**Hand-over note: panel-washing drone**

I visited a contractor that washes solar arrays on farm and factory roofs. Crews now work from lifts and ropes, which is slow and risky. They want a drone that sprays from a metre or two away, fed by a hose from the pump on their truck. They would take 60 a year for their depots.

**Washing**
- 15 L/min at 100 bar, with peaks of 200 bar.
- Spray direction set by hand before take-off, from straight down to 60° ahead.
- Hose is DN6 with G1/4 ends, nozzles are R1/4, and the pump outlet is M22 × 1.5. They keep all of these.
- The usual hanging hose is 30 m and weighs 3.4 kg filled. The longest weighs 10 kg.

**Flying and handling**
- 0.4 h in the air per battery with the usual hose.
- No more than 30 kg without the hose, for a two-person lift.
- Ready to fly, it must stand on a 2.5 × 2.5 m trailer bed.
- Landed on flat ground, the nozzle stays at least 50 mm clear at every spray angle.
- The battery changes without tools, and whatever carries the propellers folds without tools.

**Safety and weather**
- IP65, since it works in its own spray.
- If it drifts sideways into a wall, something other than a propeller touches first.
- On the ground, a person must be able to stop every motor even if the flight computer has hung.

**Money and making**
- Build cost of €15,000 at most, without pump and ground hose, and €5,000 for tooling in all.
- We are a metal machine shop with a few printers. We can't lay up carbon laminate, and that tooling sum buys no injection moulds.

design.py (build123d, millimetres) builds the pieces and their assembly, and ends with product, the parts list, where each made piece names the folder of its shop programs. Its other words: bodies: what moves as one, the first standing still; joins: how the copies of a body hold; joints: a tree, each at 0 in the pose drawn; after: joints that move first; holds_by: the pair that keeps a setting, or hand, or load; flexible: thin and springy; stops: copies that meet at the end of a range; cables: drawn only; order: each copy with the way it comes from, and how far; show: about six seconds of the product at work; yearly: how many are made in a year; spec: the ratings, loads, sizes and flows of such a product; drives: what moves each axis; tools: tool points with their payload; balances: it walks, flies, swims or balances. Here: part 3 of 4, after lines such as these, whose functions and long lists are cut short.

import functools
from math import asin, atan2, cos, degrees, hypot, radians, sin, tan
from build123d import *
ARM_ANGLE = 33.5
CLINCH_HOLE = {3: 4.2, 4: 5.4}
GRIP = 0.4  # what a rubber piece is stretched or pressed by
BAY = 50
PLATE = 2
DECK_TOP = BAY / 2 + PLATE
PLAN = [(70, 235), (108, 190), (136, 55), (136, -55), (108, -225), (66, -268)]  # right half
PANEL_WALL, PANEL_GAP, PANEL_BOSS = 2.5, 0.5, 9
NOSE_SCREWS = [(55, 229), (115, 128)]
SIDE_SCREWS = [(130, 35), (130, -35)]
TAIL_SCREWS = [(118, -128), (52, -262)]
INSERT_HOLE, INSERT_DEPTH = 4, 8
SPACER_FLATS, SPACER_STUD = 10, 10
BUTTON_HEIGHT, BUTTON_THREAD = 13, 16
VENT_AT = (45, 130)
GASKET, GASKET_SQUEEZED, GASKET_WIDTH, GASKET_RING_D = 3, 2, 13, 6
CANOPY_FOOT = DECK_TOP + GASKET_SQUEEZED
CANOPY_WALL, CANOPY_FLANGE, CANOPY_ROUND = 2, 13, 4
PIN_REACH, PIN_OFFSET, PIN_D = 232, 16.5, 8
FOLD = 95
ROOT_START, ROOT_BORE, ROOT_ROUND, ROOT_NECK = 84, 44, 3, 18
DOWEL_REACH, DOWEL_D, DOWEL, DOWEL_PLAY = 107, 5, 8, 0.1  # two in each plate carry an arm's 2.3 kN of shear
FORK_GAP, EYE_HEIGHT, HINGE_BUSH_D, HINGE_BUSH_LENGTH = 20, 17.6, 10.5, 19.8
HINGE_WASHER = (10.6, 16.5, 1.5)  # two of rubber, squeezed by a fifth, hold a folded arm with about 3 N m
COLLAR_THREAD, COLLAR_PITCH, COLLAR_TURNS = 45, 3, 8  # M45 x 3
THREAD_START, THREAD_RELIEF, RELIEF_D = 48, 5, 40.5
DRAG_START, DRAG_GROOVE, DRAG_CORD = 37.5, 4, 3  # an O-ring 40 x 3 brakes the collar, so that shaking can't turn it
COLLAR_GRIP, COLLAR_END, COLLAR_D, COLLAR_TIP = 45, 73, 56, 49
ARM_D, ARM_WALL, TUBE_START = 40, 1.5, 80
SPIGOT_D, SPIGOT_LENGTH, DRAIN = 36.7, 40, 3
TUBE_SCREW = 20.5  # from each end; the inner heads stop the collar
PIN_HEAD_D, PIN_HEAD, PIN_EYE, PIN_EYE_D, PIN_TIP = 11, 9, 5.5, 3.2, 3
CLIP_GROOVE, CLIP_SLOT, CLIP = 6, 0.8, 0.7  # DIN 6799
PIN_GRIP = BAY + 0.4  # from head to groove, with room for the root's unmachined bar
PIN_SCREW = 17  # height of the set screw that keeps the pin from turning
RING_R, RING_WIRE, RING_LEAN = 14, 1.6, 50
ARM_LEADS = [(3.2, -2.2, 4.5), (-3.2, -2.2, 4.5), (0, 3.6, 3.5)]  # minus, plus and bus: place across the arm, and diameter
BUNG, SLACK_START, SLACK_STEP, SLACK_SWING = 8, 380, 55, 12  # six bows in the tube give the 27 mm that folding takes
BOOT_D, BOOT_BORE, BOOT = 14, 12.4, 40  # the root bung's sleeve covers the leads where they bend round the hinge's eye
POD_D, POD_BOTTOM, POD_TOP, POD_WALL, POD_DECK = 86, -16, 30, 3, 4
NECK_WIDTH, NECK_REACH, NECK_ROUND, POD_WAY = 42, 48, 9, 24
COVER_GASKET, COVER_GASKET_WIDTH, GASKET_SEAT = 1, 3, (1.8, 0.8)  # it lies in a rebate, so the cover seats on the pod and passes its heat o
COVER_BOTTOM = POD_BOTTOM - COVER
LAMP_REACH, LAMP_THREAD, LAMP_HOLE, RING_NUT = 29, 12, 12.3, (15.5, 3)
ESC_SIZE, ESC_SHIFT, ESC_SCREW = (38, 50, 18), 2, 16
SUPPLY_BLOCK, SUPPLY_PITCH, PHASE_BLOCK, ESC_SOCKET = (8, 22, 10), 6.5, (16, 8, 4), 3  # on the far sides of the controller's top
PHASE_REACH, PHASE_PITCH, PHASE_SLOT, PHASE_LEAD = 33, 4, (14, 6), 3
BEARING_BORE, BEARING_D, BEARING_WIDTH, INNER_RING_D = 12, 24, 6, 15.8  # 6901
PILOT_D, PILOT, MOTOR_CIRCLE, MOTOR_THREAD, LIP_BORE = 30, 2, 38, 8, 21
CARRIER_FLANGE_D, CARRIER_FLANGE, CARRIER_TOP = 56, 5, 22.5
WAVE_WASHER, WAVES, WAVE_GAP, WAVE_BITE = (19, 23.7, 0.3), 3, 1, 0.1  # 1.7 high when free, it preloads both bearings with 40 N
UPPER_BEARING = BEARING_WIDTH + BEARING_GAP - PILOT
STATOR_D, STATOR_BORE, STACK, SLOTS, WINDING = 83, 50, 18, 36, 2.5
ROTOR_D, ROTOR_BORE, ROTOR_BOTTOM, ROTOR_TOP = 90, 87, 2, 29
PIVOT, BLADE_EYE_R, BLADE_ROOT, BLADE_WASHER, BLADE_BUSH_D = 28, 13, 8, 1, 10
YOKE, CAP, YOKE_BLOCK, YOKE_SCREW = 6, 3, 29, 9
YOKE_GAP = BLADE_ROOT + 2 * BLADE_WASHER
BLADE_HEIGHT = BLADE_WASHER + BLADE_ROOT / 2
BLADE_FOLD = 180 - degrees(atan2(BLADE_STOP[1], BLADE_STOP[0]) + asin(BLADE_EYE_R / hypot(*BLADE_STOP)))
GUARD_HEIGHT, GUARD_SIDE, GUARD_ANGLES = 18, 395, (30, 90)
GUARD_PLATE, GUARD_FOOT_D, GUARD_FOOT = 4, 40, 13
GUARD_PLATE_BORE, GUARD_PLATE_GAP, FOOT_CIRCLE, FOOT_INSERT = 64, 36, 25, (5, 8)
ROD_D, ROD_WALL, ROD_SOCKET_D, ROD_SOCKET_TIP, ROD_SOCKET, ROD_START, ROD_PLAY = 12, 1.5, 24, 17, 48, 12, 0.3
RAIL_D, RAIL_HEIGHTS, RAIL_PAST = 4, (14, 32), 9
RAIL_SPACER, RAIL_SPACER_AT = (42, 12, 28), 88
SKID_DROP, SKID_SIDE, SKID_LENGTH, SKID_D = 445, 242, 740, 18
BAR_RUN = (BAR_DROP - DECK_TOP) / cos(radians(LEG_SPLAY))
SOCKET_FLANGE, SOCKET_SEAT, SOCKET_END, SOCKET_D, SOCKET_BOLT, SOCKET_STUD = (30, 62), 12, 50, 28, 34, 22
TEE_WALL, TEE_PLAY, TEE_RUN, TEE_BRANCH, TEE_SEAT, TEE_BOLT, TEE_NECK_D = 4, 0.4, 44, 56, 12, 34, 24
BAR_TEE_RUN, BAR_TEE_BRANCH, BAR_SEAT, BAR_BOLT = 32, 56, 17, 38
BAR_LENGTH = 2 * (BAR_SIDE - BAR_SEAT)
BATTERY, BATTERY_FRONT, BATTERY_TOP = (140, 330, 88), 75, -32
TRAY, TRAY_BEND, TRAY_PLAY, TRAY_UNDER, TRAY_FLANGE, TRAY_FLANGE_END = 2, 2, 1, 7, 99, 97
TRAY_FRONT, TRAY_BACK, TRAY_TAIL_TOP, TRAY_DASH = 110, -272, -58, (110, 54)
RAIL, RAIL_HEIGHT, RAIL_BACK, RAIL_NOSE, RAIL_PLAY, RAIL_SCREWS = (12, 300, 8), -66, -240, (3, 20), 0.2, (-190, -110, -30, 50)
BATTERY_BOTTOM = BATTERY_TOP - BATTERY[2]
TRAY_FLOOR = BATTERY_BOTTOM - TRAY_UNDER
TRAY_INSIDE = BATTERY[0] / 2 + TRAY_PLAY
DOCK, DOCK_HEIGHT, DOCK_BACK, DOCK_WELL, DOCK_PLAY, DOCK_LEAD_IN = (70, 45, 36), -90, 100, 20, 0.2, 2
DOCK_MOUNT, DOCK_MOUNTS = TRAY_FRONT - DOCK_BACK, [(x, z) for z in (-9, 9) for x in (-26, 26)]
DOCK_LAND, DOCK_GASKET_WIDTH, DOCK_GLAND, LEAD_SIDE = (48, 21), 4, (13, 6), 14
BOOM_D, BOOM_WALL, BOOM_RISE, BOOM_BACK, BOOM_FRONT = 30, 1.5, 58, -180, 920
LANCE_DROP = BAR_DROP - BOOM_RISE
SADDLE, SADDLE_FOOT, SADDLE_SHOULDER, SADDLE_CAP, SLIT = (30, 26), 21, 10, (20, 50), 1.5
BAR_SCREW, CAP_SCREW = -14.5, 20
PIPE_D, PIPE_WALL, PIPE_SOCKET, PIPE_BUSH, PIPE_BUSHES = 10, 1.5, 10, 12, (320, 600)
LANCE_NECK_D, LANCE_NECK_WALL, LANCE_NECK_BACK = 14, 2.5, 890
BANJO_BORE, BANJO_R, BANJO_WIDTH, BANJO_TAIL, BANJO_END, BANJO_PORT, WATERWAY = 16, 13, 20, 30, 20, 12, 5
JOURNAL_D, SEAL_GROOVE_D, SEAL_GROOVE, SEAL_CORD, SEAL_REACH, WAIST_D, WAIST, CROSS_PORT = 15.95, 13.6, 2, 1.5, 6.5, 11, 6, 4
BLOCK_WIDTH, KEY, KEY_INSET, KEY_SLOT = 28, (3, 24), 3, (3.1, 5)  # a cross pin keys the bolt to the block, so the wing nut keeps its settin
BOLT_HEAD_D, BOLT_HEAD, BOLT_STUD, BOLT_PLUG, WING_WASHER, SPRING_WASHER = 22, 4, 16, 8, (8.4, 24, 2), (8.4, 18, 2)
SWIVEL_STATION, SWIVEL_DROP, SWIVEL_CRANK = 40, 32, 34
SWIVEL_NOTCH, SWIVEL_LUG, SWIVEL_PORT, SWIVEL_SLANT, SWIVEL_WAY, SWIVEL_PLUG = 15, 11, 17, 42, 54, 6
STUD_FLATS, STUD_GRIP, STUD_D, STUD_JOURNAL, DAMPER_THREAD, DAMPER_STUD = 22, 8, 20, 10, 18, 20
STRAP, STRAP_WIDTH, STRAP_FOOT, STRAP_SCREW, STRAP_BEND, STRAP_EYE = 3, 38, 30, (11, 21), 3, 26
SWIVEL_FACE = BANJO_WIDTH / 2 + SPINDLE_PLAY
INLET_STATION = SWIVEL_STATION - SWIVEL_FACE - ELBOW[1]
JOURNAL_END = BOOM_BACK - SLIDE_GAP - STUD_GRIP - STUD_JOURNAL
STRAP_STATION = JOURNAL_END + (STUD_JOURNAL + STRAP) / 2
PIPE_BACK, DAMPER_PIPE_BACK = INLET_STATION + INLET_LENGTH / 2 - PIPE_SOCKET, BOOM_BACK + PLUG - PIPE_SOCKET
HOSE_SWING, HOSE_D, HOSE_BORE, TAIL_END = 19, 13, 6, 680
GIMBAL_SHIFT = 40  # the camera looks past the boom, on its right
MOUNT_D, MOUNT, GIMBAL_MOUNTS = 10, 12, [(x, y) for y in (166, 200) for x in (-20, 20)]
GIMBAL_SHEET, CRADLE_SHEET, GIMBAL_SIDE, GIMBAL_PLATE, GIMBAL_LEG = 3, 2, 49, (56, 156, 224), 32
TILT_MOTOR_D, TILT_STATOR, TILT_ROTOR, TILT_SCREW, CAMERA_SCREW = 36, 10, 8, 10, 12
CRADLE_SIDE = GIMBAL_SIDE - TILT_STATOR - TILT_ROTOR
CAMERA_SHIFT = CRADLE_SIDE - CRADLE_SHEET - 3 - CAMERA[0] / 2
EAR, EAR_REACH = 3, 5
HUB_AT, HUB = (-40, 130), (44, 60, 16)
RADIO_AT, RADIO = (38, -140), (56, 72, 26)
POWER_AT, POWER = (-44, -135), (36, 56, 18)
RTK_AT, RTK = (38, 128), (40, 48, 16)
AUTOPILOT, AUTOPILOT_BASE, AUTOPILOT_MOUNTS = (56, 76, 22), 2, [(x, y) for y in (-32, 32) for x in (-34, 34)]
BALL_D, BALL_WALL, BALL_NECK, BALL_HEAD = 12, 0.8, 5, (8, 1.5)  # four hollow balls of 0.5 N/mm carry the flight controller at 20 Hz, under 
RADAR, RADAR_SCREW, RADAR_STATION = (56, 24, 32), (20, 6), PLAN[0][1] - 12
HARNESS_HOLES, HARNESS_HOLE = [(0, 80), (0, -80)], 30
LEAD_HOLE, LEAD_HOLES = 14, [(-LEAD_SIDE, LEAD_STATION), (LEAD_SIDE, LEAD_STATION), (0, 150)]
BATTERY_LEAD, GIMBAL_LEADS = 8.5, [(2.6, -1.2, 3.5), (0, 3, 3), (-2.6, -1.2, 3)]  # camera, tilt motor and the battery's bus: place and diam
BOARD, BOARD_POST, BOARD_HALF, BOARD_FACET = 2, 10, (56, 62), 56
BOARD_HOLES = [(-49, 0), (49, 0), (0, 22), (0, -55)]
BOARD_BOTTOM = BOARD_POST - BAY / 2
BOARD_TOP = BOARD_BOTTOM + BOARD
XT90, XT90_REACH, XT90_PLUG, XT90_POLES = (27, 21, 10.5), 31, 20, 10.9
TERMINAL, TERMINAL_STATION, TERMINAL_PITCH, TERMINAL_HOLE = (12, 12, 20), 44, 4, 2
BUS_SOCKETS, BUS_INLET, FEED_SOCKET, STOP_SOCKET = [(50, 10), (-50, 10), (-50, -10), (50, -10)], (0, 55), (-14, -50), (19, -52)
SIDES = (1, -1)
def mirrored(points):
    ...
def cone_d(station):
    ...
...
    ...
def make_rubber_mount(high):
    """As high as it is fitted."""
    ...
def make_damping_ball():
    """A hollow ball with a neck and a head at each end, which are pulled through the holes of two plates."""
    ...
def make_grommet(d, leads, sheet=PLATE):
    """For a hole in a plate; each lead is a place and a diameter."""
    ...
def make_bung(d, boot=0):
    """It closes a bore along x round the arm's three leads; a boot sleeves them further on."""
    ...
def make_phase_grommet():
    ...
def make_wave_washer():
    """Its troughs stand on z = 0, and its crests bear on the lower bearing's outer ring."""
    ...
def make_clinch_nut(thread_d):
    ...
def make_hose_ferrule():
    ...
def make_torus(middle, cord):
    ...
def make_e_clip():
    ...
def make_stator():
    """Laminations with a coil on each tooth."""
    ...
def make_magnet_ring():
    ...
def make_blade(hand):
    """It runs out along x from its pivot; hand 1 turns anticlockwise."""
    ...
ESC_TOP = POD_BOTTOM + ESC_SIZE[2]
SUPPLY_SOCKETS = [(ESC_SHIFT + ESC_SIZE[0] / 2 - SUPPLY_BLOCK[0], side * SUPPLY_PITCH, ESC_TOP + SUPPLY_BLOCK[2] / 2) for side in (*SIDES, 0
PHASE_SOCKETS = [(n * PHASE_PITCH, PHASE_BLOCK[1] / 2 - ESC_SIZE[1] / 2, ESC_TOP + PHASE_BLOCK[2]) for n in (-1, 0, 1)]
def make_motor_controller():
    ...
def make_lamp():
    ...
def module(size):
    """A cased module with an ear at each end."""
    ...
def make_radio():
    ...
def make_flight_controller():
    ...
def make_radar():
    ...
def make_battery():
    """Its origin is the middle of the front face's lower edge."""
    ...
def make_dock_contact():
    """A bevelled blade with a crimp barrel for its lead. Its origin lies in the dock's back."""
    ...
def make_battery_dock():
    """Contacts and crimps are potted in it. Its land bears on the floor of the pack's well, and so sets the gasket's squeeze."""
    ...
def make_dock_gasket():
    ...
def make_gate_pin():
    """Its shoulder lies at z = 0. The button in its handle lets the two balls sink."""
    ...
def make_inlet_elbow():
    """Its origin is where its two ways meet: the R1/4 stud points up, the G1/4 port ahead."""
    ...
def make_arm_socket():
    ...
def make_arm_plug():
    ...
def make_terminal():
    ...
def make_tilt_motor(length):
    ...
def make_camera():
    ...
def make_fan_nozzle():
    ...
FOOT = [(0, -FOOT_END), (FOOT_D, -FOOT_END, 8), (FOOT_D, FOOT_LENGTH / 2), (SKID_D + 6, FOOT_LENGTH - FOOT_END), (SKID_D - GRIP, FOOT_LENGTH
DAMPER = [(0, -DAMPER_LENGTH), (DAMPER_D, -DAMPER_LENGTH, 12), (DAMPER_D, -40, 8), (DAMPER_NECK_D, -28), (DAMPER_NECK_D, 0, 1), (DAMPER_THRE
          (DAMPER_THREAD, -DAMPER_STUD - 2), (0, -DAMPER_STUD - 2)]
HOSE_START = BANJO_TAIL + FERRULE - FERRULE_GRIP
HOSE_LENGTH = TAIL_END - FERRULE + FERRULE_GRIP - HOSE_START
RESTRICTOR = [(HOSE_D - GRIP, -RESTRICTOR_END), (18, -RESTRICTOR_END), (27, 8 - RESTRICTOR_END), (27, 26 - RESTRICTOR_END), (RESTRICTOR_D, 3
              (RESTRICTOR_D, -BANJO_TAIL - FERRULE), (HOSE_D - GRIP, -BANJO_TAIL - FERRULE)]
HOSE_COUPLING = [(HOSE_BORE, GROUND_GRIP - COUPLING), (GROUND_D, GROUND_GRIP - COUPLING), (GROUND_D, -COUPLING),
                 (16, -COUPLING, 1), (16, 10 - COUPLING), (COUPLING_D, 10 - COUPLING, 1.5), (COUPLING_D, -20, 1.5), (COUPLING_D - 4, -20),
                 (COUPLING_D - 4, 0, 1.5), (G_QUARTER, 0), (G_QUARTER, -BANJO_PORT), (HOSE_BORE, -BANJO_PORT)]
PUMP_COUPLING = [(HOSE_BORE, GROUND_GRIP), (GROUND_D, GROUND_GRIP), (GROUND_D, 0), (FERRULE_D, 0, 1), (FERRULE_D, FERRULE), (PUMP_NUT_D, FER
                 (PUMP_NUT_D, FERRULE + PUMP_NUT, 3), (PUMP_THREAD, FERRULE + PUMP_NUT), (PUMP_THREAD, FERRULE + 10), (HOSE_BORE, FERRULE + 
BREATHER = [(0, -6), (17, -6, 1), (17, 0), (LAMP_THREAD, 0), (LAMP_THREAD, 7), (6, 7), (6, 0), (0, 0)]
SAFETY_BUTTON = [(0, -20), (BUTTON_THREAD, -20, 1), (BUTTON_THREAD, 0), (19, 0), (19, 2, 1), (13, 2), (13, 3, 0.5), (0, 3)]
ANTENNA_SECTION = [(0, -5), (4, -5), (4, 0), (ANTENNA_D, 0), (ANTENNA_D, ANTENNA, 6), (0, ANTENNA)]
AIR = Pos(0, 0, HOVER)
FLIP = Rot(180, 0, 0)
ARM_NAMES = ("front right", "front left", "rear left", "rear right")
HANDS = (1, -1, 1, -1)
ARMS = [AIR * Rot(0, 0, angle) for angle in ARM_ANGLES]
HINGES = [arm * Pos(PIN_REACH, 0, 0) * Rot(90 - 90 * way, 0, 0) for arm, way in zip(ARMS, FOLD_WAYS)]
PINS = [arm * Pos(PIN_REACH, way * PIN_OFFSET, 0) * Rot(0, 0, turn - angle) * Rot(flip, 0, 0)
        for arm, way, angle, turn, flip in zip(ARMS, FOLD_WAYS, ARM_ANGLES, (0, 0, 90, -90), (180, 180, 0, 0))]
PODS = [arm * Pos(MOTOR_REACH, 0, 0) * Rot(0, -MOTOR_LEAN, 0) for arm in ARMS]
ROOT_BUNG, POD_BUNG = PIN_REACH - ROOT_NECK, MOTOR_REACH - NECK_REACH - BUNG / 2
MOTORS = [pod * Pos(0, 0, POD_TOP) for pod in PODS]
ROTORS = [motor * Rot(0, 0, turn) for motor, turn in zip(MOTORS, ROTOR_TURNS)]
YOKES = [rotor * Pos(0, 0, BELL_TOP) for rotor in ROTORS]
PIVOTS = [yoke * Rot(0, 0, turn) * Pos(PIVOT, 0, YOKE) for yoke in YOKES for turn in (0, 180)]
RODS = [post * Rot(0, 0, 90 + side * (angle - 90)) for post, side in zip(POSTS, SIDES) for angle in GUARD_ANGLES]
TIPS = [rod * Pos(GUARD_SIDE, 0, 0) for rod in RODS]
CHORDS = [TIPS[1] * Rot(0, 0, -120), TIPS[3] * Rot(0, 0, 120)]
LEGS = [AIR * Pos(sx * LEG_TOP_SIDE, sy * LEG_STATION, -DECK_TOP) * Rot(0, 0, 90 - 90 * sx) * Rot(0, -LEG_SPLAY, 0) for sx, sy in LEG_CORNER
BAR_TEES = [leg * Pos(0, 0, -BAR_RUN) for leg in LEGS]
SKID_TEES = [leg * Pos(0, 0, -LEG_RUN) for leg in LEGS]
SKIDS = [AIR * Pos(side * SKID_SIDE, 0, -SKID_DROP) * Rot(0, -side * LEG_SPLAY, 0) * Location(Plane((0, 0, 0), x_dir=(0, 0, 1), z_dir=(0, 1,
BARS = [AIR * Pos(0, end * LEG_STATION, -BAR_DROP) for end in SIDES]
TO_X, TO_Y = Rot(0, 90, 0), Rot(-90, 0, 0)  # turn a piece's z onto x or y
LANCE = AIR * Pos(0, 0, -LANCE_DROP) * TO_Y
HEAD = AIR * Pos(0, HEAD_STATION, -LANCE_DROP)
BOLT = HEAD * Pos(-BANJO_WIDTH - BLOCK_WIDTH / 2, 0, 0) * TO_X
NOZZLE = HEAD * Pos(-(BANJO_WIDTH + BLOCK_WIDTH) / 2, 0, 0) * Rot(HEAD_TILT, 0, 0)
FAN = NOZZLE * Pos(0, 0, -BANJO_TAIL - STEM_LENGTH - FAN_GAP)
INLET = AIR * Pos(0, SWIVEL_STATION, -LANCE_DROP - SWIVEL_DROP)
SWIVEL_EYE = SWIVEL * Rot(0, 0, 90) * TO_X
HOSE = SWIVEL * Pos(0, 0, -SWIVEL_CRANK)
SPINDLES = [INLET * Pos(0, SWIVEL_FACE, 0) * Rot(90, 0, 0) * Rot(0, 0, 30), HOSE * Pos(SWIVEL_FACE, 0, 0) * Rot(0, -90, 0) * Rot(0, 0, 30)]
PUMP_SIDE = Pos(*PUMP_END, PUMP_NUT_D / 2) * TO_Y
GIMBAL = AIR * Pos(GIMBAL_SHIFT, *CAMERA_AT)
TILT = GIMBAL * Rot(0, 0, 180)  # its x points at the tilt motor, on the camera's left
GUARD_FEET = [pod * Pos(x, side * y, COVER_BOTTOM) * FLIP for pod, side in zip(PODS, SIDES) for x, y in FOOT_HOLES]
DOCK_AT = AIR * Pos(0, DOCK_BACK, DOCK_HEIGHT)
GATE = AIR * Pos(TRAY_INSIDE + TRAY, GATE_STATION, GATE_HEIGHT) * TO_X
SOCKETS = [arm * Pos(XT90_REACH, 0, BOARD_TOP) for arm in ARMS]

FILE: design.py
# Each cross bolt: its middle, with z along it, and half of its grip
SOCKET_BOLTS = [(leg * Pos(0, 0, -SOCKET_BOLT) * TO_Y, SOCKET_D / 2) for leg in LEGS]
LEG_BOLTS = [(tee * TO_Y, LEG_TEE_D / 2) for tee in BAR_TEES]
BAR_BOLTS = [(tee * Pos(BAR_WAY * BAR_BOLT) * TO_Y, BAR_TEE_D / 2) for tee in BAR_TEES]
SKID_BOLTS = [(tee * TO_X, SKID_TEE_D / 2) for tee in SKID_TEES]
ANKLE_BOLTS = [(tee * Pos(0, 0, TEE_BOLT) * TO_X, LEG_TEE_D / 2) for tee in SKID_TEES]
BAR_CLAMPS = [(bar * Pos(0, 0, BAR_SCREW) * TO_Y, SADDLE[1] / 2) for bar in BARS]
LONG_BOLTS = SOCKET_BOLTS + LEG_BOLTS + SKID_BOLTS + ANKLE_BOLTS + BAR_CLAMPS
NUTTED = LONG_BOLTS + BAR_BOLTS
FLOOR_HOLES = [at for at in ROOT_HOLES if at not in TRAY_HOLES]

if __name__ == "__main__":
    m3 = {length: make_button_screw(3, length) for length in (6, 8, 10, 12, 16)}
    m4 = {length: make_button_screw(4, length) for length in (6, 8, 10, 12)}
    root, knuckle, collar, pin, bush, arm_tube = make_arm_root(), make_knuckle(), make_collar(), make_hinge_pin(), make_hinge_bush(), make_arm_tube()
    pod, cover, pod_gasket, controller, lamp = make_pod(), make_pod_cover(), make_pod_gasket(), make_motor_controller(), make_lamp()
    carrier, stator, magnet_ring, bell, shaft = make_stator_carrier(), make_stator(), make_magnet_ring(), make_bell(), make_motor_shaft()
    inner_ring = tube(INNER_RING_D, (INNER_RING_D - BEARING_BORE) / 2, BEARING_WIDTH)
    outer_ring = tube(BEARING_D, (BEARING_D - INNER_RING_D) / 2 - 0.1, BEARING_WIDTH)
    inner_spacer, wave_washer, shaft_washer, shaft_screw = make_inner_spacer(), make_wave_washer(), tube(16, 3.8, 1.6), make_button_screw(8, 12)
    yoke, cap, blade_bush, blade_washer = make_yoke(), make_yoke_cap(), make_blade_bush(), make_blade_washer()
    yoke_screw, pivot_screw, stop_screw = make_cap_screw(3, 25), make_button_screw(5, 18), make_cap_screw(4, 6)
    side_panel, spacer, spacer_screw = make_side_panel(), make_pillar(SPACER_FLATS, BAY, 5, SPACER_STUD, 10), make_button_screw(5, 10)
    insert, foot_insert = make_insert(3, INSERT_HOLE, 6), make_insert(4, *FOOT_INSERT)
    leg_socket, leg, skid, cross_bar, skid_tee, bar_tee, foot = make_leg_socket(), make_leg(), make_skid(), make_cross_bar(), make_skid_tee(), make_bar_tee(), turned(FOOT)
    long_bolt, bar_bolt, lock_nut = make_cap_screw(4, 35), make_cap_screw(4, 30), make_lock_nut()
    rod, guard_rail, rail_spacer, right_tip, left_tip = make_guard_rod(), make_guard_rail(), make_rail_spacer(), make_right_guard_tip(), make_left_guard_tip()
    saddle, saddle_cap, ferrule, battery_rail = make_saddle(), make_saddle_cap(), make_hose_ferrule(), make_battery_rail()
    gimbal_mount, dock_mount = make_rubber_mount(MOUNT), make_rubber_mount(DOCK_MOUNT)
    clip, pull_ring, seal = make_e_clip(), make_torus(2 * RING_R, RING_WIRE), make_torus((SEAL_GROOVE_D + BANJO_BORE) / 2, SEAL_CORD)
    drag_ring, hinge_washer = make_torus((RELIEF_D + cone_d(DRAG_START + DRAG_GROOVE / 2)) / 2, DRAG_CORD), make_hinge_washer()
    root_bung, pod_bung, phase_grommet, ring_nut = make_bung(ROOT_NECK, BOOT), make_bung(POD_WAY), make_phase_grommet(), make_washer(LAMP_THREAD, *RING_NUT)
    dock_contact, set_screw, dowel, gasket_ring = make_dock_contact(), make_set_screw(4), make_dowel(DOWEL_D, DOWEL), make_washer(3.2, GASKET_RING_D, GASKET_SQUEEZED)
    guard_plate, banjo_eye, spindle, damping_ball = make_guard_plate(), make_banjo_eye(), make_inlet_spindle(), make_damping_ball()
    pipe_bush = turned(sleeve(BOOM_D - 2 * BOOM_WALL + GRIP, PIPE_D - GRIP, PIPE_BUSH, 1.5))
    clinch_nut = {d: make_clinch_nut(d) for d in CLINCH_HOLE}
    board_post, arm_socket, arm_plug, terminal = make_pillar(5.5, BOARD_POST, 3, 5, 6), make_arm_socket(), make_arm_plug(), make_terminal()
    harness_grommet, lead_grommet, antenna = make_grommet(HARNESS_HOLE, [(0, 0, HARNESS_HOLE - 4)]), make_grommet(LEAD_HOLE, [(0, 0, BATTERY_LEAD)]), turned(ANTENNA_SECTION)
    assembly = Compound(children=[
        AIR * Pos(0, 0, -DECK_TOP) * make_floor_plate(),  # Floor plate-1
        AIR * Pos(0, 0, BAY / 2) * make_deck(),  # Deck-1
        AIR * Pos(0, 0, DECK_TOP) * make_bridge(),  # Bridge-1
        *[AIR * Pos(*at, BAY / 2) * FLIP * clinch_nut[3] for at in DECK_NUTS],  # Deck nut
        *[AIR * Pos(*at, BAY / 2) * FLIP * clinch_nut[4] for at in ANTENNA_HOLES],  # Antenna nut
        *[AIR * Pos(*at, DECK_TOP + PLATE) * m3[6] for at in BRIDGE_HOLES],  # Bridge screw
        *[AIR * Pos(*at, -DECK_TOP) * FLIP * clinch_nut[3] for at in BOARD_HOLES],  # Post nut
        *[AIR * Pos(*at, -BAY / 2) * clinch_nut[3] for at in GIMBAL_HOLES],  # Gimbal nut
        AIR * Pos(*VENT_AT, -DECK_TOP) * turned(BREATHER),  # Breather-1
        AIR * Pos(*VENT_AT, -BAY / 2) * ring_nut,  # Breather nut-1
        AIR * make_nose_panel(),  # Nose panel-1
        AIR * make_tail_panel(),  # Tail panel-1
        *[AIR * Rot(0, 0, turn) * side_panel for turn in (0, 180)],  # Side panel
        *[AIR * Pos(*at, BAY / 2) * insert for at in CANOPY_HOLES],  # Upper insert
        *[AIR * Pos(*at, -BAY / 2) * FLIP * insert for at in PANEL_HOLES],  # Lower insert
        *[AIR * Pos(*at, -DECK_TOP) * FLIP * m3[8] for at in PANEL_HOLES],  # Panel screw
        AIR * Pos(0, 0, (DECK_TOP + CANOPY_FOOT - GASKET) / 2) * make_canopy_gasket(),  # Canopy gasket-1
        AIR * Pos(0, 0, CANOPY_FOOT) * make_canopy(),  # Canopy-1
        *[AIR * Pos(*at, DECK_TOP) * gasket_ring for at in CANOPY_HOLES],  # Gasket ring

        *[AIR * Pos(*at, CANOPY_FOOT + CANOPY_WALL) * m3[12] for at in CANOPY_HOLES],  # Canopy screw
        *[AIR * Pos(*at, -BAY / 2) * spacer for at in SPACER_HOLES],  # Frame spacer
        *[AIR * Pos(*at, DECK_TOP) * spacer_screw for at in SPACER_HOLES],  # Spacer screw
        *[hinge * root for hinge in HINGES],  # Arm root
        *[AIR * Pos(*at, z) * dowel for at in DOWEL_HOLES for z in (DECK_TOP - DOWEL, -DECK_TOP)],  # Root dowel
        *[arm * Pos(ROOT_BUNG, 0, 0) * root_bung for arm in ARMS],  # Root bung
        *[AIR * Pos(*at, DECK_TOP) * m4[10] for at in ROOT_HOLES],  # Deck screw
        *[AIR * Pos(*at, -DECK_TOP) * FLIP * m4[10] for at in FLOOR_HOLES],  # Floor screw
        *[hinge * knuckle for hinge in HINGES],  # Knuckle
        *[hinge * collar for hinge in HINGES],  # Collar
        *[hinge * Pos(DRAG_START + DRAG_GROOVE / 2, 0, 0) * TO_X * drag_ring for hinge in HINGES],  # Collar brake
        *[hinge * Pos(0, PIN_OFFSET, -HINGE_BUSH_LENGTH / 2) * bush for hinge in HINGES],  # Hinge bush
        *[Pos(0, 0, side * (EYE_HEIGHT + FORK_GAP) / 4) * hinge * Pos(0, PIN_OFFSET, -HINGE_WASHER[2] / 2) * hinge_washer for hinge in HINGES for side in SIDES],  # Hinge washer
        *[place * Pos(0, 0, BAY / 2) * pin for place in PINS],  # Hinge pin
        *[hinge * Pos(0, PIN_OFFSET + PIN_SHANK / 2 + 4, PIN_SCREW) * TO_Y * set_screw for hinge in HINGES],  # Pin screw
        *[place * Pos(0, 0, BAY / 2 - PIN_GRIP - CLIP - 0.05) * clip for place in PINS],  # Hinge clip
        *[place * Pos(0, 0, BAY / 2 + PIN_EYE) * Rot(90 - lean, 0, 0) * Pos(0, RING_R - 0.45, 0) * pull_ring for place, lean in zip(PINS, (0, 0, RING_LEAN, RING_LEAN))],  # Pull ring
        *[arm * Pos(PIN_REACH + TUBE_START, 0, 0) * Rot(90, 0, 0) * TO_X * arm_tube for arm in ARMS],  # Arm tube
        *[arm * Rot(turn, 0, 0) * Pos(PIN_REACH + TUBE_START + ARM_HOLES[0], 0, ARM_D / 2) * stop_screw for arm in ARMS for turn in (0, 180)],  # Stop screw
        *[arm * Rot(turn, 0, 0) * Pos(PIN_REACH + TUBE_START + ARM_HOLES[1], 0, ARM_D / 2) * m4[6] for arm in ARMS for turn in (0, 180)],  # Tube screw
        *[place * pod for place in PODS],  # Pod
        *[arm * Pos(POD_BUNG, 0, 0) * pod_bung for arm in ARMS],  # Pod bung
        *[motor * Pos(0, PHASE_REACH, 0) * phase_grommet for motor in MOTORS],  # Phase grommet
        *[place * Pos(0, 0, POD_BOTTOM + (GASKET_SEAT[1] - COVER_GASKET) / 2) * pod_gasket for place in PODS],  # Pod gasket
        *[place * Pos(0, 0, COVER_BOTTOM) * cover for place in PODS],  # Pod cover
        *[place * Pos(*at, COVER_BOTTOM - GUARD_PLATE) * FLIP * m3[16] for place in PODS[:2] for at in COVER_HOLES],  # Guard screw
        *[place * Pos(*at, COVER_BOTTOM) * FLIP * m3[10] for place in PODS[2:] for at in COVER_HOLES],  # Cover screw
        *[place * Pos(ESC_SHIFT, 0, POD_BOTTOM) * controller for place in PODS],  # Motor controller
        *[place * Pos(*at, COVER_BOTTOM) * FLIP * m3[8] for place in PODS for at in ESC_HOLES],  # Controller screw
        *[place * Pos(-LAMP_REACH, 0, COVER_BOTTOM) * lamp for place in PODS[:2]],  # Green lamp
        *[place * Pos(-LAMP_REACH, 0, COVER_BOTTOM) * lamp for place in PODS[2:]],  # White lamp
        *[place * Pos(-LAMP_REACH, 0, POD_BOTTOM) * ring_nut for place in PODS],  # Lamp nut
        *[motor * carrier for motor in MOTORS],  # Stator carrier
        *[motor * Pos(*at, -POD_DECK) * FLIP * m4[10] for motor in MOTORS for at in MOTOR_HOLES],  # Motor screw
        *[motor * Pos(0, 0, CARRIER_FLANGE) * stator for motor in MOTORS],  # Stator
        *[motor * Pos(0, 0, z) * outer_ring for motor in MOTORS for z in (-PILOT, UPPER_BEARING)],  # Bearing outer ring
        *[rotor * Pos(0, 0, z) * inner_ring for rotor in ROTORS for z in (-PILOT, UPPER_BEARING)],  # Bearing inner ring
        *[motor * Pos(0, 0, -PILOT - WAVE_GAP) * wave_washer for motor in MOTORS],  # Bearing spring
        *[rotor * Pos(0, 0, BEARING_WIDTH - PILOT) * inner_spacer for rotor in ROTORS],  # Inner spacer
        *[rotor * shaft for rotor in ROTORS],  # Motor shaft
        *[rotor * Pos(0, 0, -PILOT - 1.6) * shaft_washer for rotor in ROTORS],  # Shaft washer
        *[rotor * Pos(0, 0, -PILOT - 1.6) * FLIP * shaft_screw for rotor in ROTORS],  # Shaft screw
        *[rotor * bell for rotor in ROTORS],  # Bell
        *[rotor * Pos(0, 0, ROTOR_BOTTOM) * magnet_ring for rotor in ROTORS],  # Magnet ring
        *[place * yoke for place in YOKES],  # Yoke
        *[place * Pos(0, 0, YOKE + YOKE_GAP) * cap for place in YOKES],  # Yoke cap
        *[place * Pos(*at, YOKE + YOKE_GAP + CAP) * yoke_screw for place in YOKES for at in YOKE_HOLES],  # Yoke screw
        *[pivot * blade_bush for pivot in PIVOTS],  # Blade bush
        *[pivot * Pos(0, 0, z) * blade_washer for pivot in PIVOTS for z in (0, BLADE_WASHER + BLADE_ROOT)],  # Blade washer
        *[pivot * Pos(0, 0, YOKE_GAP + CAP) * pivot_screw for pivot in PIVOTS],  # Pivot screw
        *[pivot * Pos(0, 0, BLADE_HEIGHT) * make_blade(1) for pivot in PIVOTS[0:2] + PIVOTS[4:6]],  # Anticlockwise blade
        *[pivot * Pos(0, 0, BLADE_HEIGHT) * make_blade(-1) for pivot in PIVOTS[2:4] + PIVOTS[6:8]],  # Clockwise blade
        *[place * Pos(0, 0, COVER_BOTTOM - GUARD_PLATE / 2) * Rot(turn, 0, 0) * Pos(0, 0, -GUARD_PLATE / 2) * guard_plate for place, turn in zip(PODS, (0, 180))],  # Guard plate
        *[place * foot_insert for place in GUARD_FEET],  # Hub insert
        *[place * Pos(0, 0, GUARD_PLATE) * m4[12] for place in GUARD_FEET],  # Hub screw
        PODS[0] * make_right_guard_hub(),  # Right guard hub-1
        PODS[1] * make_left_guard_hub(),  # Left guard hub-1
        *[place * Pos(GUARD_SIDE - ROD_LENGTH, 0, 0) * TO_X * rod for place in RODS],  # Guard rod
        *[place * right_tip for place in (TIPS[0], TIPS[3])],  # Right guard tip
        *[place * left_tip for place in (TIPS[1], TIPS[2])],  # Left guard tip
        *[chord * Pos(-RAIL_PAST, 0, z) * TO_X * guard_rail for chord in CHORDS for z in RAIL_HEIGHTS],  # Guard rail
        *[chord * Pos(RAIL_SPACER_AT, 0, sum(RAIL_HEIGHTS) / 2) * Rot(90 + 90 * side, 0, 0) * TO_X * rail_spacer for chord, side in zip(CHORDS, SIDES)],  # Rail spacer
        *[place * leg_socket for place in LEGS],  # Leg socket
        *[place * Pos(0, 0, TEE_SEAT) * leg for place in SKID_TEES],  # Leg
        *[place * bar_tee for place in BAR_TEES],  # Bar tee
        *[place * skid_tee for place in SKID_TEES],  # Skid tee
        *[place * Pos(-BAR_LENGTH / 2, 0, 0) * TO_X * cross_bar for place in BARS],  # Cross bar
        *[place * Pos(0, 0, -SKID_LENGTH / 2) * skid for place in SKIDS],  # Skid
        *[place * Rot(turn, 0, 0) * Pos(0, 0, -SKID_LENGTH / 2) * foot for place in SKIDS for turn in (0, 180)],  # Foot
        *[place * Pos(0, 0, grip) * long_bolt for place, grip in LONG_BOLTS],  # Gear bolt
        *[place * Pos(0, 0, grip) * bar_bolt for place, grip in BAR_BOLTS],  # Bar bolt
        *[place * Pos(0, 0, -grip) * FLIP * lock_nut for place, grip in NUTTED],  # Lock nut
        AIR * make_battery_tray(),  # Battery tray-1
        *[AIR * Pos(*at, -DECK_TOP - TRAY) * FLIP * m4[12] for at in TRAY_HOLES],  # Tray screw
        *[AIR * Pos(x, 0, RAIL_HEIGHT) * TO_X * battery_rail for x in (TRAY_INSIDE - RAIL[2], -TRAY_INSIDE)],  # Battery rail
        *[AIR * Pos(side * (TRAY_INSIDE + TRAY), y, RAIL_HEIGHT) * Rot(0, side * 90, 0) * m4[8] for side in SIDES for y in RAIL_SCREWS],  # Rail screw
        DOCK_AT * make_battery_dock(),  # Battery dock-1
        *[DOCK_AT * Pos(side * LEAD_SIDE, 0, 0) * dock_contact for side in SIDES],  # Dock contact
        DOCK_AT * Pos(0, GASKET_SQUEEZED - DOCK[1] - GASKET, 0) * TO_Y * make_dock_gasket(),  # Dock gasket-1
        *[AIR * Pos(x, DOCK_BACK, DOCK_HEIGHT + z) * TO_Y * dock_mount for x, z in DOCK_MOUNTS],  # Dock mount
        *[AIR * Pos(x, TRAY_FRONT + TRAY, DOCK_HEIGHT + z) * TO_Y * m3[6] for x, z in DOCK_MOUNTS],  # Dock screw
        AIR * Pos(0, BATTERY_FRONT, BATTERY_BOTTOM) * make_battery(),  # Battery-1
        GATE * make_gate_pin(),  # Gate pin-1
        *[place * saddle for place in BARS],  # Saddle
        *[place * Pos(0, 0, BOOM_RISE) * saddle_cap for place in BARS],  # Saddle cap
        *[place * Pos(-SADDLE_CAP[0], 0, BOOM_RISE + side * CAP_SCREW) * Rot(0, -90, 0) * bar_bolt for place in BARS for side in SIDES],  # Boom bolt
        LANCE * Pos(0, 0, BOOM_BACK) * make_boom(),  # Boom-1
        LANCE * Pos(0, 0, BOOM_FRONT) * make_boom_nose(),  # Boom nose-1
        LANCE * Pos(0, 0, PIPE_BACK) * make_lance_pipe(),  # Lance pipe-1
        *[LANCE * Pos(0, 0, y) * pipe_bush for y in PIPE_BUSHES],  # Pipe bush
        LANCE * Pos(0, 0, LANCE_NECK_BACK) * make_lance_neck(),  # Lance neck-1
        LANCE * Pos(0, 0, INLET_STATION) * make_inlet_tee(),  # Inlet tee-1
        LANCE * Pos(0, 0, DAMPER_PIPE_BACK) * make_damper_pipe(),  # Damper pipe-1
        LANCE * Pos(0, 0, JOURNAL_END) * make_damper_stud(),  # Damper stud-1
        LANCE * Pos(0, 0, JOURNAL_END) * turned(DAMPER),  # Pulsation damper-1
        AIR * Pos(0, STRAP_STATION, -LANCE_DROP) * make_hose_strap(),  # Hose strap-1
        LANCE * Pos(0, 0, STRAP_STATION - STRAP) * make_grommet(STRAP_EYE, [(0, 0, STUD_D)], STRAP),  # Strap grommet-1
        *[AIR * Pos(*at, TRAY_FLOOR) * clinch_nut[4] for at in STRAP_HOLES],  # Strap nut
        *[AIR * Pos(*at, TRAY_FLOOR - TRAY - STRAP) * FLIP * m4[8] for at in STRAP_HOLES],  # Strap screw
        HEAD * Location(Plane((0, 0, 0), x_dir=(0, -1, 0), z_dir=(-1, 0, 0))) * make_head_block(),  # Head block-1
        BOLT * make_banjo_bolt(),  # Banjo bolt-1
        *[BOLT * Pos(0, 0, z + end * SEAL_REACH) * seal for z in BOLT_PORTS for end in SIDES],  # Bolt seal
        BOLT * Pos(0, 0, -BOLT_HEAD) * FLIP * make_set_screw(BOLT_PLUG),  # Bolt plug-1
        BOLT * Pos(-KEY[1] / 2, 0, BOLT_CLAMP - KEY_INSET) * TO_X * make_dowel(*KEY),  # Bolt key-1
        BOLT * Pos(0, 0, BOLT_CLAMP) * make_washer(*WING_WASHER),  # Wing washer-1
        BOLT * Pos(0, 0, BOLT_CLAMP + WING_WASHER[2]) * make_washer(*SPRING_WASHER),  # Spring washer-1
        BOLT * Pos(0, 0, BOLT_CLAMP + WING_WASHER[2] + SPRING_WASHER[2]) * Rot(0, 0, 90) * make_wing_nut(),  # Wing nut-1
        *[place * TO_X * banjo_eye for place in (NOZZLE, HOSE)],  # Banjo eye
        NOZZLE * Pos(0, 0, -BANJO_TAIL) * make_nozzle_stem(),  # Nozzle stem-1
        NOZZLE * Pos(0, 0, -BANJO_TAIL) * make_nozzle_shroud(),  # Nozzle shroud-1
        FAN * make_fan_nozzle(),  # Fan nozzle-1
        INLET * Pos(0, INLET_STATION - SWIVEL_STATION, 0) * make_inlet_elbow(),  # Inlet elbow-1
        *[place * spindle for place in SPINDLES],  # Inlet spindle
        *[place * Pos(0, 0, SWIVEL_FACE + end * SEAL_REACH) * seal for place in SPINDLES for end in SIDES],  # Swivel seal
        SWIVEL_EYE * make_swivel_eye(),  # Swivel eye-1
        SWIVEL_EYE * Pos(SWIVEL_MOUTH) * Rot(0, 0, SWIVEL_SLANT) * TO_X * make_set_screw(SWIVEL_PLUG),  # Swivel plug-1
        *[HOSE * place * ferrule for place in (Pos(0, 0, -BANJO_TAIL), Pos(0, 0, -TAIL_END) * FLIP)],  # Hose ferrule
        HOSE * Pos(0, 0, -HOSE_START - HOSE_LENGTH) * tube(HOSE_D, (HOSE_D - HOSE_BORE) / 2, HOSE_LENGTH),  # Hose tail-1
        HOSE * turned(RESTRICTOR),  # Bend restrictor-1
        HOSE * Pos(0, 0, -TAIL_END) * turned(HOSE_COUPLING),  # Hose coupling-1
        PUMP_SIDE * turned(PUMP_COUPLING),  # Pump coupling-1
        *[AIR * Pos(*at, -DECK_TOP) * FLIP * gimbal_mount for at in GIMBAL_HOLES],  # Gimbal mount
        AIR * Pos(GIMBAL_SHIFT, 0, 0) * make_camera_arm(),  # Camera arm-1
        *[AIR * Pos(*at, GIMBAL_TOP - GIMBAL_SHEET) * FLIP * m3[8] for at in GIMBAL_HOLES],  # Gimbal screw
        TILT * Pos(GIMBAL_SIDE, 0, 0) * Rot(0, -90, 0) * make_tilt_motor(TILT_STATOR),  # Tilt motor stator-1
        TILT * Pos(CRADLE_SIDE, 0, 0) * TO_X * Rot(0, 0, 90) * make_tilt_motor(TILT_ROTOR - 0.3),  # Tilt motor rotor-1
        *[TILT * Pos(GIMBAL_SIDE + GIMBAL_SHEET, 0, side * TILT_SCREW) * TO_X * m3[8] for side in SIDES],  # Tilt motor screw
        TILT * make_camera_cradle(),  # Camera cradle-1
        *[TILT * Pos(CRADLE_SIDE - CRADLE_SHEET, side * TILT_SCREW, 0) * Rot(0, -90, 0) * m3[6] for side in SIDES],  # Cradle screw
        GIMBAL * Pos(-CAMERA_SHIFT, 0, 0) * make_camera(),  # Camera-1
        *[TILT * Pos(*at, CRADLE_FLOOR - CRADLE_SHEET) * FLIP * m3[6] for at in CRADLE_HOLES],  # Camera screw
        *[AIR * Pos(*at, -BAY / 2) * board_post for at in BOARD_HOLES],  # Board post
        AIR * Pos(0, 0, BOARD_BOTTOM) * make_power_board(),  # Power board-1
        *[AIR * Pos(*at, BOARD_TOP) * m3[6] for at in BOARD_HOLES],  # Board screw
        *[place * arm_socket for place in SOCKETS],  # Arm socket
        *[place * Pos(XT90[0], 0, 0) * arm_plug for place in SOCKETS],  # Arm plug
        *[AIR * Pos(side * LEAD_SIDE, TERMINAL_STATION, BOARD_TOP) * terminal for side in SIDES],  # Battery terminal
        *[AIR * Pos(*at, -DECK_TOP) * lead_grommet for at in LEAD_HOLES[:2]],  # Lead grommet
        AIR * Pos(*LEAD_HOLES[2], -DECK_TOP) * make_grommet(LEAD_HOLE, GIMBAL_LEADS),  # Gimbal grommet-1
        *[AIR * Pos(*at, BAY / 2) * harness_grommet for at in HARNESS_HOLES],  # Harness grommet
        AIR * Pos(0, RADAR_STATION, -BAY / 2) * make_radar(),  # Radar-1
        *[AIR * Pos(*at, -DECK_TOP) * FLIP * m3[6] for at in RADAR_HOLES],  # Radar screw
        AIR * Pos(0, PLAN[-1][1], BUTTON_HEIGHT) * Rot(90, 0, 0) * turned(SAFETY_BUTTON),  # Safety button-1
        AIR * Pos(0, PLAN[-1][1] + PANEL_WALL, BUTTON_HEIGHT) * TO_Y * tube(20, (20 - BUTTON_THREAD) / 2, 3),  # Button nut-1
        *[AIR * Pos(*at, DECK_TOP + PLATE + BALL_D / 2) * damping_ball for at in AUTOPILOT_MOUNTS],  # Autopilot mount
        AIR * Pos(0, 0, DECK_TOP + PLATE + BALL_D) * make_flight_controller(),  # Flight controller-1
        AIR * Pos(*HUB_AT, DECK_TOP) * module(HUB),  # Bus hub-1
        AIR * Pos(*RADIO_AT, DECK_TOP) * make_radio(),  # Radio-1
        AIR * Pos(*POWER_AT, DECK_TOP) * module(POWER),  # Power module-1
        AIR * Pos(*RTK_AT, DECK_TOP) * module(RTK),  # RTK receiver-1
        *[AIR * Pos(*at, DECK_TOP + EAR) * m3[8] for at in MODULE_HOLES],  # Module screw
        *[AIR * Pos(*at, DECK_TOP) * antenna for at in ANTENNA_HOLES],  # Satellite antenna
    ])


def made(folder, material, finish, **more):
    return {"folder": folder, "material": material, "finish": finish, **more}


def bought(name, material, finish, grams, *threads):
    return {"bought": name, "material": material, "finish": finish, "grams": grams, **({"threads": list(threads)} if threads else {})}


def thread(male, d, pitch, start, end):
    return {"male": male, "d": d, "pitch": pitch, "from": list(start), "to": list(end)}


def standard(name, finish="stainless steel"):
    return {"bought": name, "material": "stainless steel 304", "finish": finish}


def copies(piece, group, size=1):
    """The copies of a piece that belong to one arm, or to another such group, counted from 0."""
    return [f"{piece}-{group * size + k + 1}" for k in range(size)]


def one(piece, k):
    return f"{piece}-{k + 1}"


def at(place, x=0, y=0, z=0):
    return [round(v, 3) for v in (place * Pos(x, y, z)).position]


def way(place, x=0, y=0, z=0):
    return [round(v, 6) for v in ((place * Pos(x, y, z)).position - place.position).normalized()]


def put(names, direction=None, travel=0, **more):
    step = {"put": [names] if isinstance(names, str) else names, **more}
    return step | {"from": list(direction), "travel": travel} if direction else step


def group(name, *steps):
    return {"group": name, "steps": list(steps)}


def lead(d, finish, *points):
    """Each point: body, frame, place and heading in that frame."""
    return {"d": d, "finish": finish, "through": [[body, at(place, *spot), way(place, *heading)] for body, place, spot, heading in points]}


def frame_lead(d, finish, *points):
    return lead(d, finish, *[("frame", AIR, *point) for point in points])


ALUMINIUM, SHEET, STAINLESS = "aluminium 6061-T6", "aluminium 5052-H32", "stainless steel 316"
BLACK, PAINTED, PLASTIC, RUBBER, STEEL, DARK = "#17181b anodised", "#17181b paint", "#1c1d21 plastic", "black rubber", "stainless steel", "blackened steel"
ABOVE, BELOW, AHEAD, BEHIND, RIGHT, LEFT = (0, 0, 1), (0, 0, -1), (0, 1, 0), (0, -1, 0), (1, 0, 0), (-1, 0, 0)
MOTOR_UNIT = "frameless outrunner motor 8318, 110 rpm/V, 14S, 45 A lasting, 70 A peak, 3.3 kW"
DOCK_UNIT = "potted anti-spark blade connector 60 V 200 A, 300 A peak, with four data pins, IP67 when mated"
TILT_UNIT = "gimbal servo motor 2804 with encoder and CAN driver, 12 V 1 A"
BLADE_NAMES = [one("Anticlockwise blade" if HANDS[k // 2] > 0 else "Clockwise blade", k % 2 + 2 * (k // 4)) for k in range(8)]
LAMP_NAMES = ["Green lamp-1", "Green lamp-2", "White lamp-1", "White lamp-2"]
HUB_NAMES = ["Right guard hub-1", "Left guard hub-1"]
TIP_NAMES = ["Right guard tip-1", "Left guard tip-1", "Left guard tip-2", "Right guard tip-2"]
MODULES = ["Bus hub-1", "Radio-1", "Power module-1", "RTK receiver-1"]
PANELS = {"Nose panel-1": mirrored(NOSE_SCREWS), "Tail panel-1": mirrored(TAIL_SCREWS), "Side panel-1": SIDE_SCREWS, "Side panel-2": [(-x, y) for x, y in SIDE_SCREWS]}
CLINCHED = {"Battery tray-1": copies("Strap nut", 0, 2), "Deck-1": copies("Deck nut", 0, len(DECK_NUTS)) + copies("Antenna nut", 0, 2),
            "Floor plate-1": copies("Post nut", 0, 4) + copies("Gimbal nut", 0, 4)}
WELDED = ["Head block-1", "Lance neck-1", "Lance pipe-1", "Inlet tee-1", "Damper pipe-1", "Damper stud-1"]
FLOOR_GROMMETS = [*copies("Lead grommet", 0, 2), "Gimbal grommet-1"]
BOLT_NAMES = copies("Gear bolt", 0, len(LONG_BOLTS)) + copies("Bar bolt", 0, len(BAR_BOLTS))


def inserts(name, holes, screws):
    return [one(name, holes.index(spot)) for spot in screws if spot in holes]


def cover_screws(k):
    return copies("Guard screw", k, 4) if k < 2 else copies("Cover screw", k - 2, 4)


def guard_copies(k):
    guard = {"Guard plate": 1, "Hub insert": 3, "Hub screw": 3, "Guard rod": 2, "Guard rail": 2, "Rail spacer": 1}
    return [HUB_NAMES[k], *TIP_NAMES[2 * k:2 * k + 2], *[c for piece, n in guard.items() for c in copies(piece, k, n)]] if k < 2 else []

def arm_bodies(k):
    name = ARM_NAMES[k]
    arm = {"Knuckle": 1, "Hinge bush": 1, "Arm tube": 1, "Stop screw": 2, "Tube screw": 2, "Pod": 1, "Pod gasket": 1, "Pod cover": 1, "Motor controller": 1,
           "Controller screw": 2, "Stator carrier": 1, "Motor screw": 4, "Stator": 1, "Bearing outer ring": 2, "Bearing spring": 1,
           "Pod bung": 1, "Phase grommet": 1, "Lamp nut": 1, "Collar brake": 1, "Hinge washer": 2}
    rotor = {"Bell": 1, "Magnet ring": 1, "Motor shaft": 1, "Bearing inner ring": 2, "Inner spacer": 1, "Shaft washer": 1, "Shaft screw": 1, "Yoke": 1,
             "Yoke cap": 1, "Yoke screw": 4, "Blade bush": 2, "Blade washer": 4, "Pivot screw": 2}
    return {f"{name} arm": [c for piece, n in arm.items() for c in copies(piece, k, n)] + [LAMP_NAMES[k]] + cover_screws(k) + guard_copies(k),
            f"{name} collar": [one("Collar", k)],
            f"{name} rotor": [c for piece, n in rotor.items() for c in copies(piece, k, n)],
            **{f"{name} blade {b + 1}": [BLADE_NAMES[2 * k + b]] for b in range(2)}}


def arm_joins(k):
    joins = [("Hinge bush", "Knuckle", "press"), ("Arm tube", "Knuckle", "glue"), ("Arm tube", "Pod", "glue"), ("Stator", "Stator carrier", "glue"),
             ("Magnet ring", "Bell", "glue"), ("Motor shaft", "Bell", "press"), ("Pull ring", "Hinge pin", "linked"),
             ("Root bung", "Arm root", "press"), ("Pod bung", "Pod", "press"), ("Phase grommet", "Pod", "snap"),
             ("Arm plug", "Arm socket", "press")]  # it is plugged in by hand
    joins = [[one(a, k), one(b, k), how] for a, b, how in joins] + [[one("Arm socket", k), "Power board-1", "solder"], [one("Hinge clip", k), one("Hinge pin", k), "snap"]]
    joins += [[dowel, one("Arm root", k), "press"] for dowel in copies("Root dowel", k, 4)]
    # The shaft's screw clamps the inner rings. The upper outer ring is set against the lip with retaining compound; the lower one slides on its spring
    joins += [[one("Bearing outer ring", 2 * k + 1), one("Stator carrier", k), "glue"]]
    joins += [[ring, one("Motor shaft", k), "press"] for ring in copies("Bearing inner ring", k, 2)]
    if k < 2:
        tips = TIP_NAMES[2 * k:2 * k + 2]
        joins += [[rod, other, "glue"] for rod, tip in zip(copies("Guard rod", k, 2), tips) for other in (HUB_NAMES[k], tip)]
        joins += [[insert, HUB_NAMES[k], "press"] for insert in copies("Hub insert", k, 3)]
        joins += [[rail, other, "glue"] for rail in copies("Guard rail", k, 2) for other in (*tips, one("Rail spacer", k))]
    return joins


def arm_joints(k):
    name, unlocked = ARM_NAMES[k], 360 * COLLAR_TURNS
    after = {f"{name} lock": unlocked}
    if k < 2:  # the rear arm of that side is laid straight aft first
        rear = ARM_NAMES[3 - k]
        after = {f"{rear} lock": unlocked, f"{rear} fold": 90 - ARM_ANGLE} | after
    return [{"name": f"{name} fold", "type": "hinge", "on": "frame", "moves": f"{name} arm", "at": at(HINGES[k], y=PIN_OFFSET), "axis": way(HINGES[k], z=1),
             "range": [0, FOLD], "after": after, "holds_by": [one("Hinge washer", 2 * k), one("Arm root", k)]},
            {"name": f"{name} lock", "type": "screw", "on": f"{name} arm", "moves": f"{name} collar", "at": at(HINGES[k], COLLAR_END), "axis": way(HINGES[k], x=1),
             "pitch": COLLAR_PITCH, "range": [0, unlocked], "holds_by": [one("Collar brake", k), one("Collar", k)]},
            {"name": f"{name} rotor", "type": "hinge", "on": f"{name} arm", "moves": f"{name} rotor", "at": at(MOTORS[k]), "axis": way(MOTORS[k], z=1)},
            *[{"name": f"{name} blade {b + 1}", "type": "hinge", "on": f"{name} rotor", "moves": f"{name} blade {b + 1}", "at": at(PIVOTS[2 * k + b], z=BLADE_HEIGHT),
               "axis": way(MOTORS[k], z=1), "range": [-round(BLADE_FOLD, 1), round(BLADE_FOLD, 1)],
               "holds_by": [one("Blade washer", 4 * k + 2 * b + 1), BLADE_NAMES[2 * k + b]]} for b in range(2)]]


def arm_stops(k):
    name = ARM_NAMES[k]
    return [*[{"joint": f"{name} fold", "at": end, "between": [one("Knuckle", k), one("Arm root", k)]} for end in (0, FOLD)],
            {"joint": f"{name} lock", "at": 0, "between": [one("Collar", k), one("Arm root", k)]},
            {"joint": f"{name} lock", "at": 360 * COLLAR_TURNS, "between": [one("Collar", k), one("Stop screw", 2 * k)]},
            *[{"joint": f"{name} blade {b + 1}", "at": side * round(BLADE_FOLD, 1), "between": [BLADE_NAMES[2 * k + b], one("Yoke", k)]} for b in range(2) for side in SIDES]]


def guard_steps(k):
    """A guard is built aside, and goes on or off with three screws while the pod stays shut."""
    name, down = ARM_NAMES[k], way(PODS[k], z=-1)
    steps = [put(HUB_NAMES[k]), put(copies("Hub insert", k, 3), down, 15)]
    for r in (2 * k, 2 * k + 1):
        steps += [put(one("Guard rod", r), way(RODS[r], x=1), ROD_SOCKET), put(TIP_NAMES[r], way(RODS[r], x=1), 35)]
    steps += [put(copies("Guard rail", k, 2), way(CHORDS[k], x=1), GUARD_RAIL_LENGTH + 10), put(one("Rail spacer", k), way(CHORDS[k], y=SIDES[k]), 20)]
    return [group(f"{name} guard", *steps), put(f"@{name} guard", way(PODS[k], z=1), 20), put(copies("Hub screw", k, 3), down, 20)]


def arm_steps(k):
    """The whole arm is built on the bench. Its leads go in from the root's back, single plugs first, while the pod is open; the slit bung follows from
    inside the pod, and the controller is plugged in as its cover goes on. Then the arm is plugged to the board and set on its dowels."""
    name, up, down, out = ARM_NAMES[k], way(PODS[k], z=1), way(PODS[k], z=-1), way(ARMS[k], x=1)
    bearings = [[one("Bearing outer ring", 2 * k + b), one("Bearing inner ring", 2 * k + b)] for b in range(2)]
    dowels, plate = copies("Root dowel", k, 4), [put(one("Guard plate", k), down, 15)] if k < 2 else []
    return [group(f"{name} bell", put(one("Bell", k)), put(one("Motor shaft", k), up, 45), put(one("Magnet ring", k), down, 40)),
            group(f"{name} motor", put(one("Stator carrier", k)), put(bearings[1], down, 30), put(one("Inner spacer", k), down, 25), put(bearings[0], down, 15),
                  put(one("Stator", k), up, 30), put(f"@{name} bell", up, 40), put(one("Shaft washer", k), down, 10), put(one("Shaft screw", k), down, 20)),
            group(f"{name} cover", put(one("Pod cover", k)), put(one("Motor controller", k), up, 10), put(copies("Controller screw", k, 2), down, 20), put(LAMP_NAMES[k], down, 20),
                  put(one("Lamp nut", k), up, 35)),
            group(f"{name} pod", put(one("Pod", k)), put(one("Phase grommet", k), up, 10), put(one("Bearing spring", k), up, 10), put(f"@{name} motor", up, 20),
                  put(copies("Motor screw", k, 4), down, 60)),
            group(f"{name} tube", put(one("Knuckle", k)), put(one("Hinge bush", k), ABOVE, 45), put(one("Collar brake", k), out, 90), put(one("Collar", k), out, 115),
                  put(one("Arm tube", k), out, 50), put(f"@{name} pod", out, 50),
                  *[put([one("Stop screw", 2 * k + b), one("Tube screw", 2 * k + b), one("Hinge washer", 2 * k + b)], side, 20) for b, side in enumerate((ABOVE, BELOW))]),
            group(f"{name} arm", put(one("Arm root", k)), put(dowels[0::2], ABOVE, 12), put(dowels[1::2], BELOW, 12), put(one("Root bung", k), out, 65),
                  put(f"@{name} tube", out, 60), put(one("Hinge pin", k), way(PINS[k], z=1), 65), put(one("Hinge clip", k), way(PINS[k], x=-1), 12),
                  put(one("Pin screw", k), way(HINGES[k], y=1), 10), put(one("Pull ring", k), in_place="threaded"),
                  put(one("Pod bung", k), path=[[round(40 * v, 3) for v in out], [round(40 * v, 3) for v in down]]), put(one("Pod gasket", k), down, 10),
                  put(f"@{name} cover", down, 35), *plate, put(cover_screws(k), down, 25)),
            put(one("Arm plug", k), out, 15), put(f"@{name} arm", ABOVE, 40)]


def propeller_steps(k):
    name, up, washers = ARM_NAMES[k], way(PODS[k], z=1), copies("Blade washer", k, 4)
    return [group(f"{name} propeller", put(one("Yoke", k)), put(copies("Blade bush", k, 2), up, 15), put(washers[0::2], up, 15), put(BLADE_NAMES[2 * k:2 * k + 2], up, 25),
                  put(washers[1::2], up, 10), put(one("Yoke cap", k), up, 10), put(copies("Pivot screw", k, 2), up, 25)),
            put(f"@{name} propeller", up, 20), put(copies("Yoke screw", k, 4), up, 35)]


def bolted(*places):
    """A cross bolt goes in from one side and its nut from the other."""
    return [step for place in places for k in [NUTTED.index(place)]
            for step in (put(BOLT_NAMES[k], way(place[0], z=1), 45), put(one("Lock nut", k), way(place[0], z=-1), 15))]


def trestle_steps(k):
    """A cross bar with its saddle, two legs and their sockets."""
    steps = [put(one("Cross bar", k)), put(one("Saddle", k), RIGHT, BAR_LENGTH), *bolted(BAR_CLAMPS[k])]
    for leg in (2 * k, 2 * k + 1):
        steps += [put(one("Bar tee", leg), (LEG_CORNERS[leg][0], 0, 0), 50), put(one("Leg", leg), way(LEGS[leg], z=-1), BAR_RUN + 30),
                  put(one("Leg socket", leg), way(LEGS[leg], z=1), 50), *bolted(BAR_BOLTS[leg], LEG_BOLTS[leg], SOCKET_BOLTS[leg])]
    return [group(f"trestle {k + 1}", *steps), put(f"@trestle {k + 1}", BELOW, 130)]


def skid_steps(k):
    legs = (k, 3 - k)
    tees = [step for leg, end in zip(legs, (AHEAD, BEHIND)) for step in (put(one("Skid tee", leg), end, SKID_LENGTH / 2), *bolted(SKID_BOLTS[leg]))]
    return [group(f"skid {k + 1}", put(one("Skid", k)), *tees, put(one("Foot", 2 * k), BEHIND, 70), put(one("Foot", 2 * k + 1), AHEAD, 70)),
            put(f"@skid {k + 1}", way(LEGS[k], z=-1), TEE_BRANCH), *bolted(*[ANKLE_BOLTS[leg] for leg in legs])]


def panel_steps(name):
    button = [put("Safety button-1", BEHIND, 30), put("Button nut-1", AHEAD, 25)] if name == "Tail panel-1" else []
    return [group(name[:-2].lower() + name[-2:], put(name), put(inserts("Upper insert", CANOPY_HOLES, PANELS[name]), ABOVE, 12),
                  put(inserts("Lower insert", PANEL_HOLES, PANELS[name]), BELOW, 12), *button), put("@" + name.lower(), ABOVE, 60)]


def arm_leads(k):
    """Supply and bus run from the power board through root, boot and tube to the controller, where they end in single plugs that pass the hinge one by one.
    The phases and the lamp's lead stay in the pod. All but the lamp's cross the controller's top to its far sides, which lets the cover down by 35 to plug them."""
    arm, pod, body, side = ARMS[k], PODS[k], f"{ARM_NAMES[k]} arm", -HANDS[k]
    out = (1, 0, 0)

    def run(n):
        (y, z, _), (end, *socket) = ARM_LEADS[n], SUPPLY_SOCKETS[n]
        bows = [(SLACK_START + b * SLACK_STEP, SIDES[b % 2] * SLACK_SWING) for b in range(6)]
        inside = [(PIN_REACH + 22, 0), (PIN_REACH + TUBE_START + TUBE_SCREW, 0), *bows, (POD_BUNG - SPIGOT_LENGTH, 0), (POD_BUNG + BUNG, 0)]
        return [("frame", arm, (ROOT_START + 45, 2 * y, 2 * z + 4), out), *[("frame", arm, (x, y, z), out) for x in (ROOT_BUNG - BUNG, ROOT_BUNG + BUNG)],
                *[(body, arm, (x, y + swing, z), out) for x, swing in inside], *[(body, pod, (x, *socket), out) for x in (-ESC_SIZE[0] / 4, end + ESC_SOCKET)]]

    plug, loop = XT90_REACH + XT90[0] + XT90_PLUG, ESC_TOP + 13
    leads = [lead(ARM_LEADS[n][2], colour, ("frame", arm, (plug, SIDES[n] * XT90_POLES / 2, BOARD_TOP + XT90[2] / 2), out), *run(n)) for n, colour in enumerate((RUBBER, "red rubber"))]
    leads += [lead(ARM_LEADS[2][2], RUBBER, ("frame", AIR, (*BUS_SOCKETS[k], BOARD_TOP + 4), ABOVE), ("frame", arm, (66, side * 15, 10), (1, -0.3 * side, 0)), *run(2))]
    leads += [lead(PHASE_LEAD, RUBBER, (body, pod, (x, y, z - ESC_SOCKET), ABOVE), (body, pod, (x, y + 12, loop), AHEAD), (body, pod, (x, PHASE_REACH - 11, loop), AHEAD),
                   (body, pod, (x, PHASE_REACH, POD_TOP - POD_DECK), ABOVE), (body, pod, (x, PHASE_REACH, POD_TOP + CARRIER_FLANGE - WINDING), ABOVE)) for x, y, z in PHASE_SOCKETS]
    return leads + [lead(1.5, RUBBER, (body, pod, (-LAMP_REACH + 2, 3, COVER_BOTTOM + 10), ABOVE), (body, pod, (ESC_SHIFT - ESC_SIZE[0] / 2, 10, -3), out))]


# Supply rails
#   51.8 V (58.8 full), 138 A lasting, 280 A peak: battery with its fuse - anti-spark dock - two 6 AWG leads - power board.
#     Each motor: XT90 outlet - two 12 AWG leads, 70 A peak - 80 A controller in the pod - three 12 AWG phase leads. No brakes but the controllers' own torque, which stops the rotors if a motor fails; they need no encoders.
#     Power module: XT30 outlet behind a 5 A fuse.
#   5 V 5 A, from the power module: flight controller, and through it the safety button's first pole.
#   12 V 8 A, from the power module: radio, and through it the camera; through the bus hub the RTK receiver, radar and tilt motor. Each lamp takes 5 V from its motor controller.
#   Video: camera - radio, by Ethernet in the camera's lead.
#   CAN bus, with 120 ohm in the flight controller and on the power board: flight controller - bus hub - radar, RTK receiver, tilt motor,
#     the dock's data pins (the pack reports volts, amps, charge and temperature), power board - the four motor controllers.
#   Stop: the safety button's second pole opens the run line, a core of each arm's bus lead, which takes the gate supply from all four motor controllers
#     without flight controller or bus. The pilot's stop by radio disarms them, and they stop by themselves if the bus falls silent. Pulling the battery isolates them.
AUTOPILOT_PORT, HUB_TOP, PORT = DECK_TOP + PLATE + BALL_D + 11, DECK_TOP + HUB[2], DECK_TOP + 9
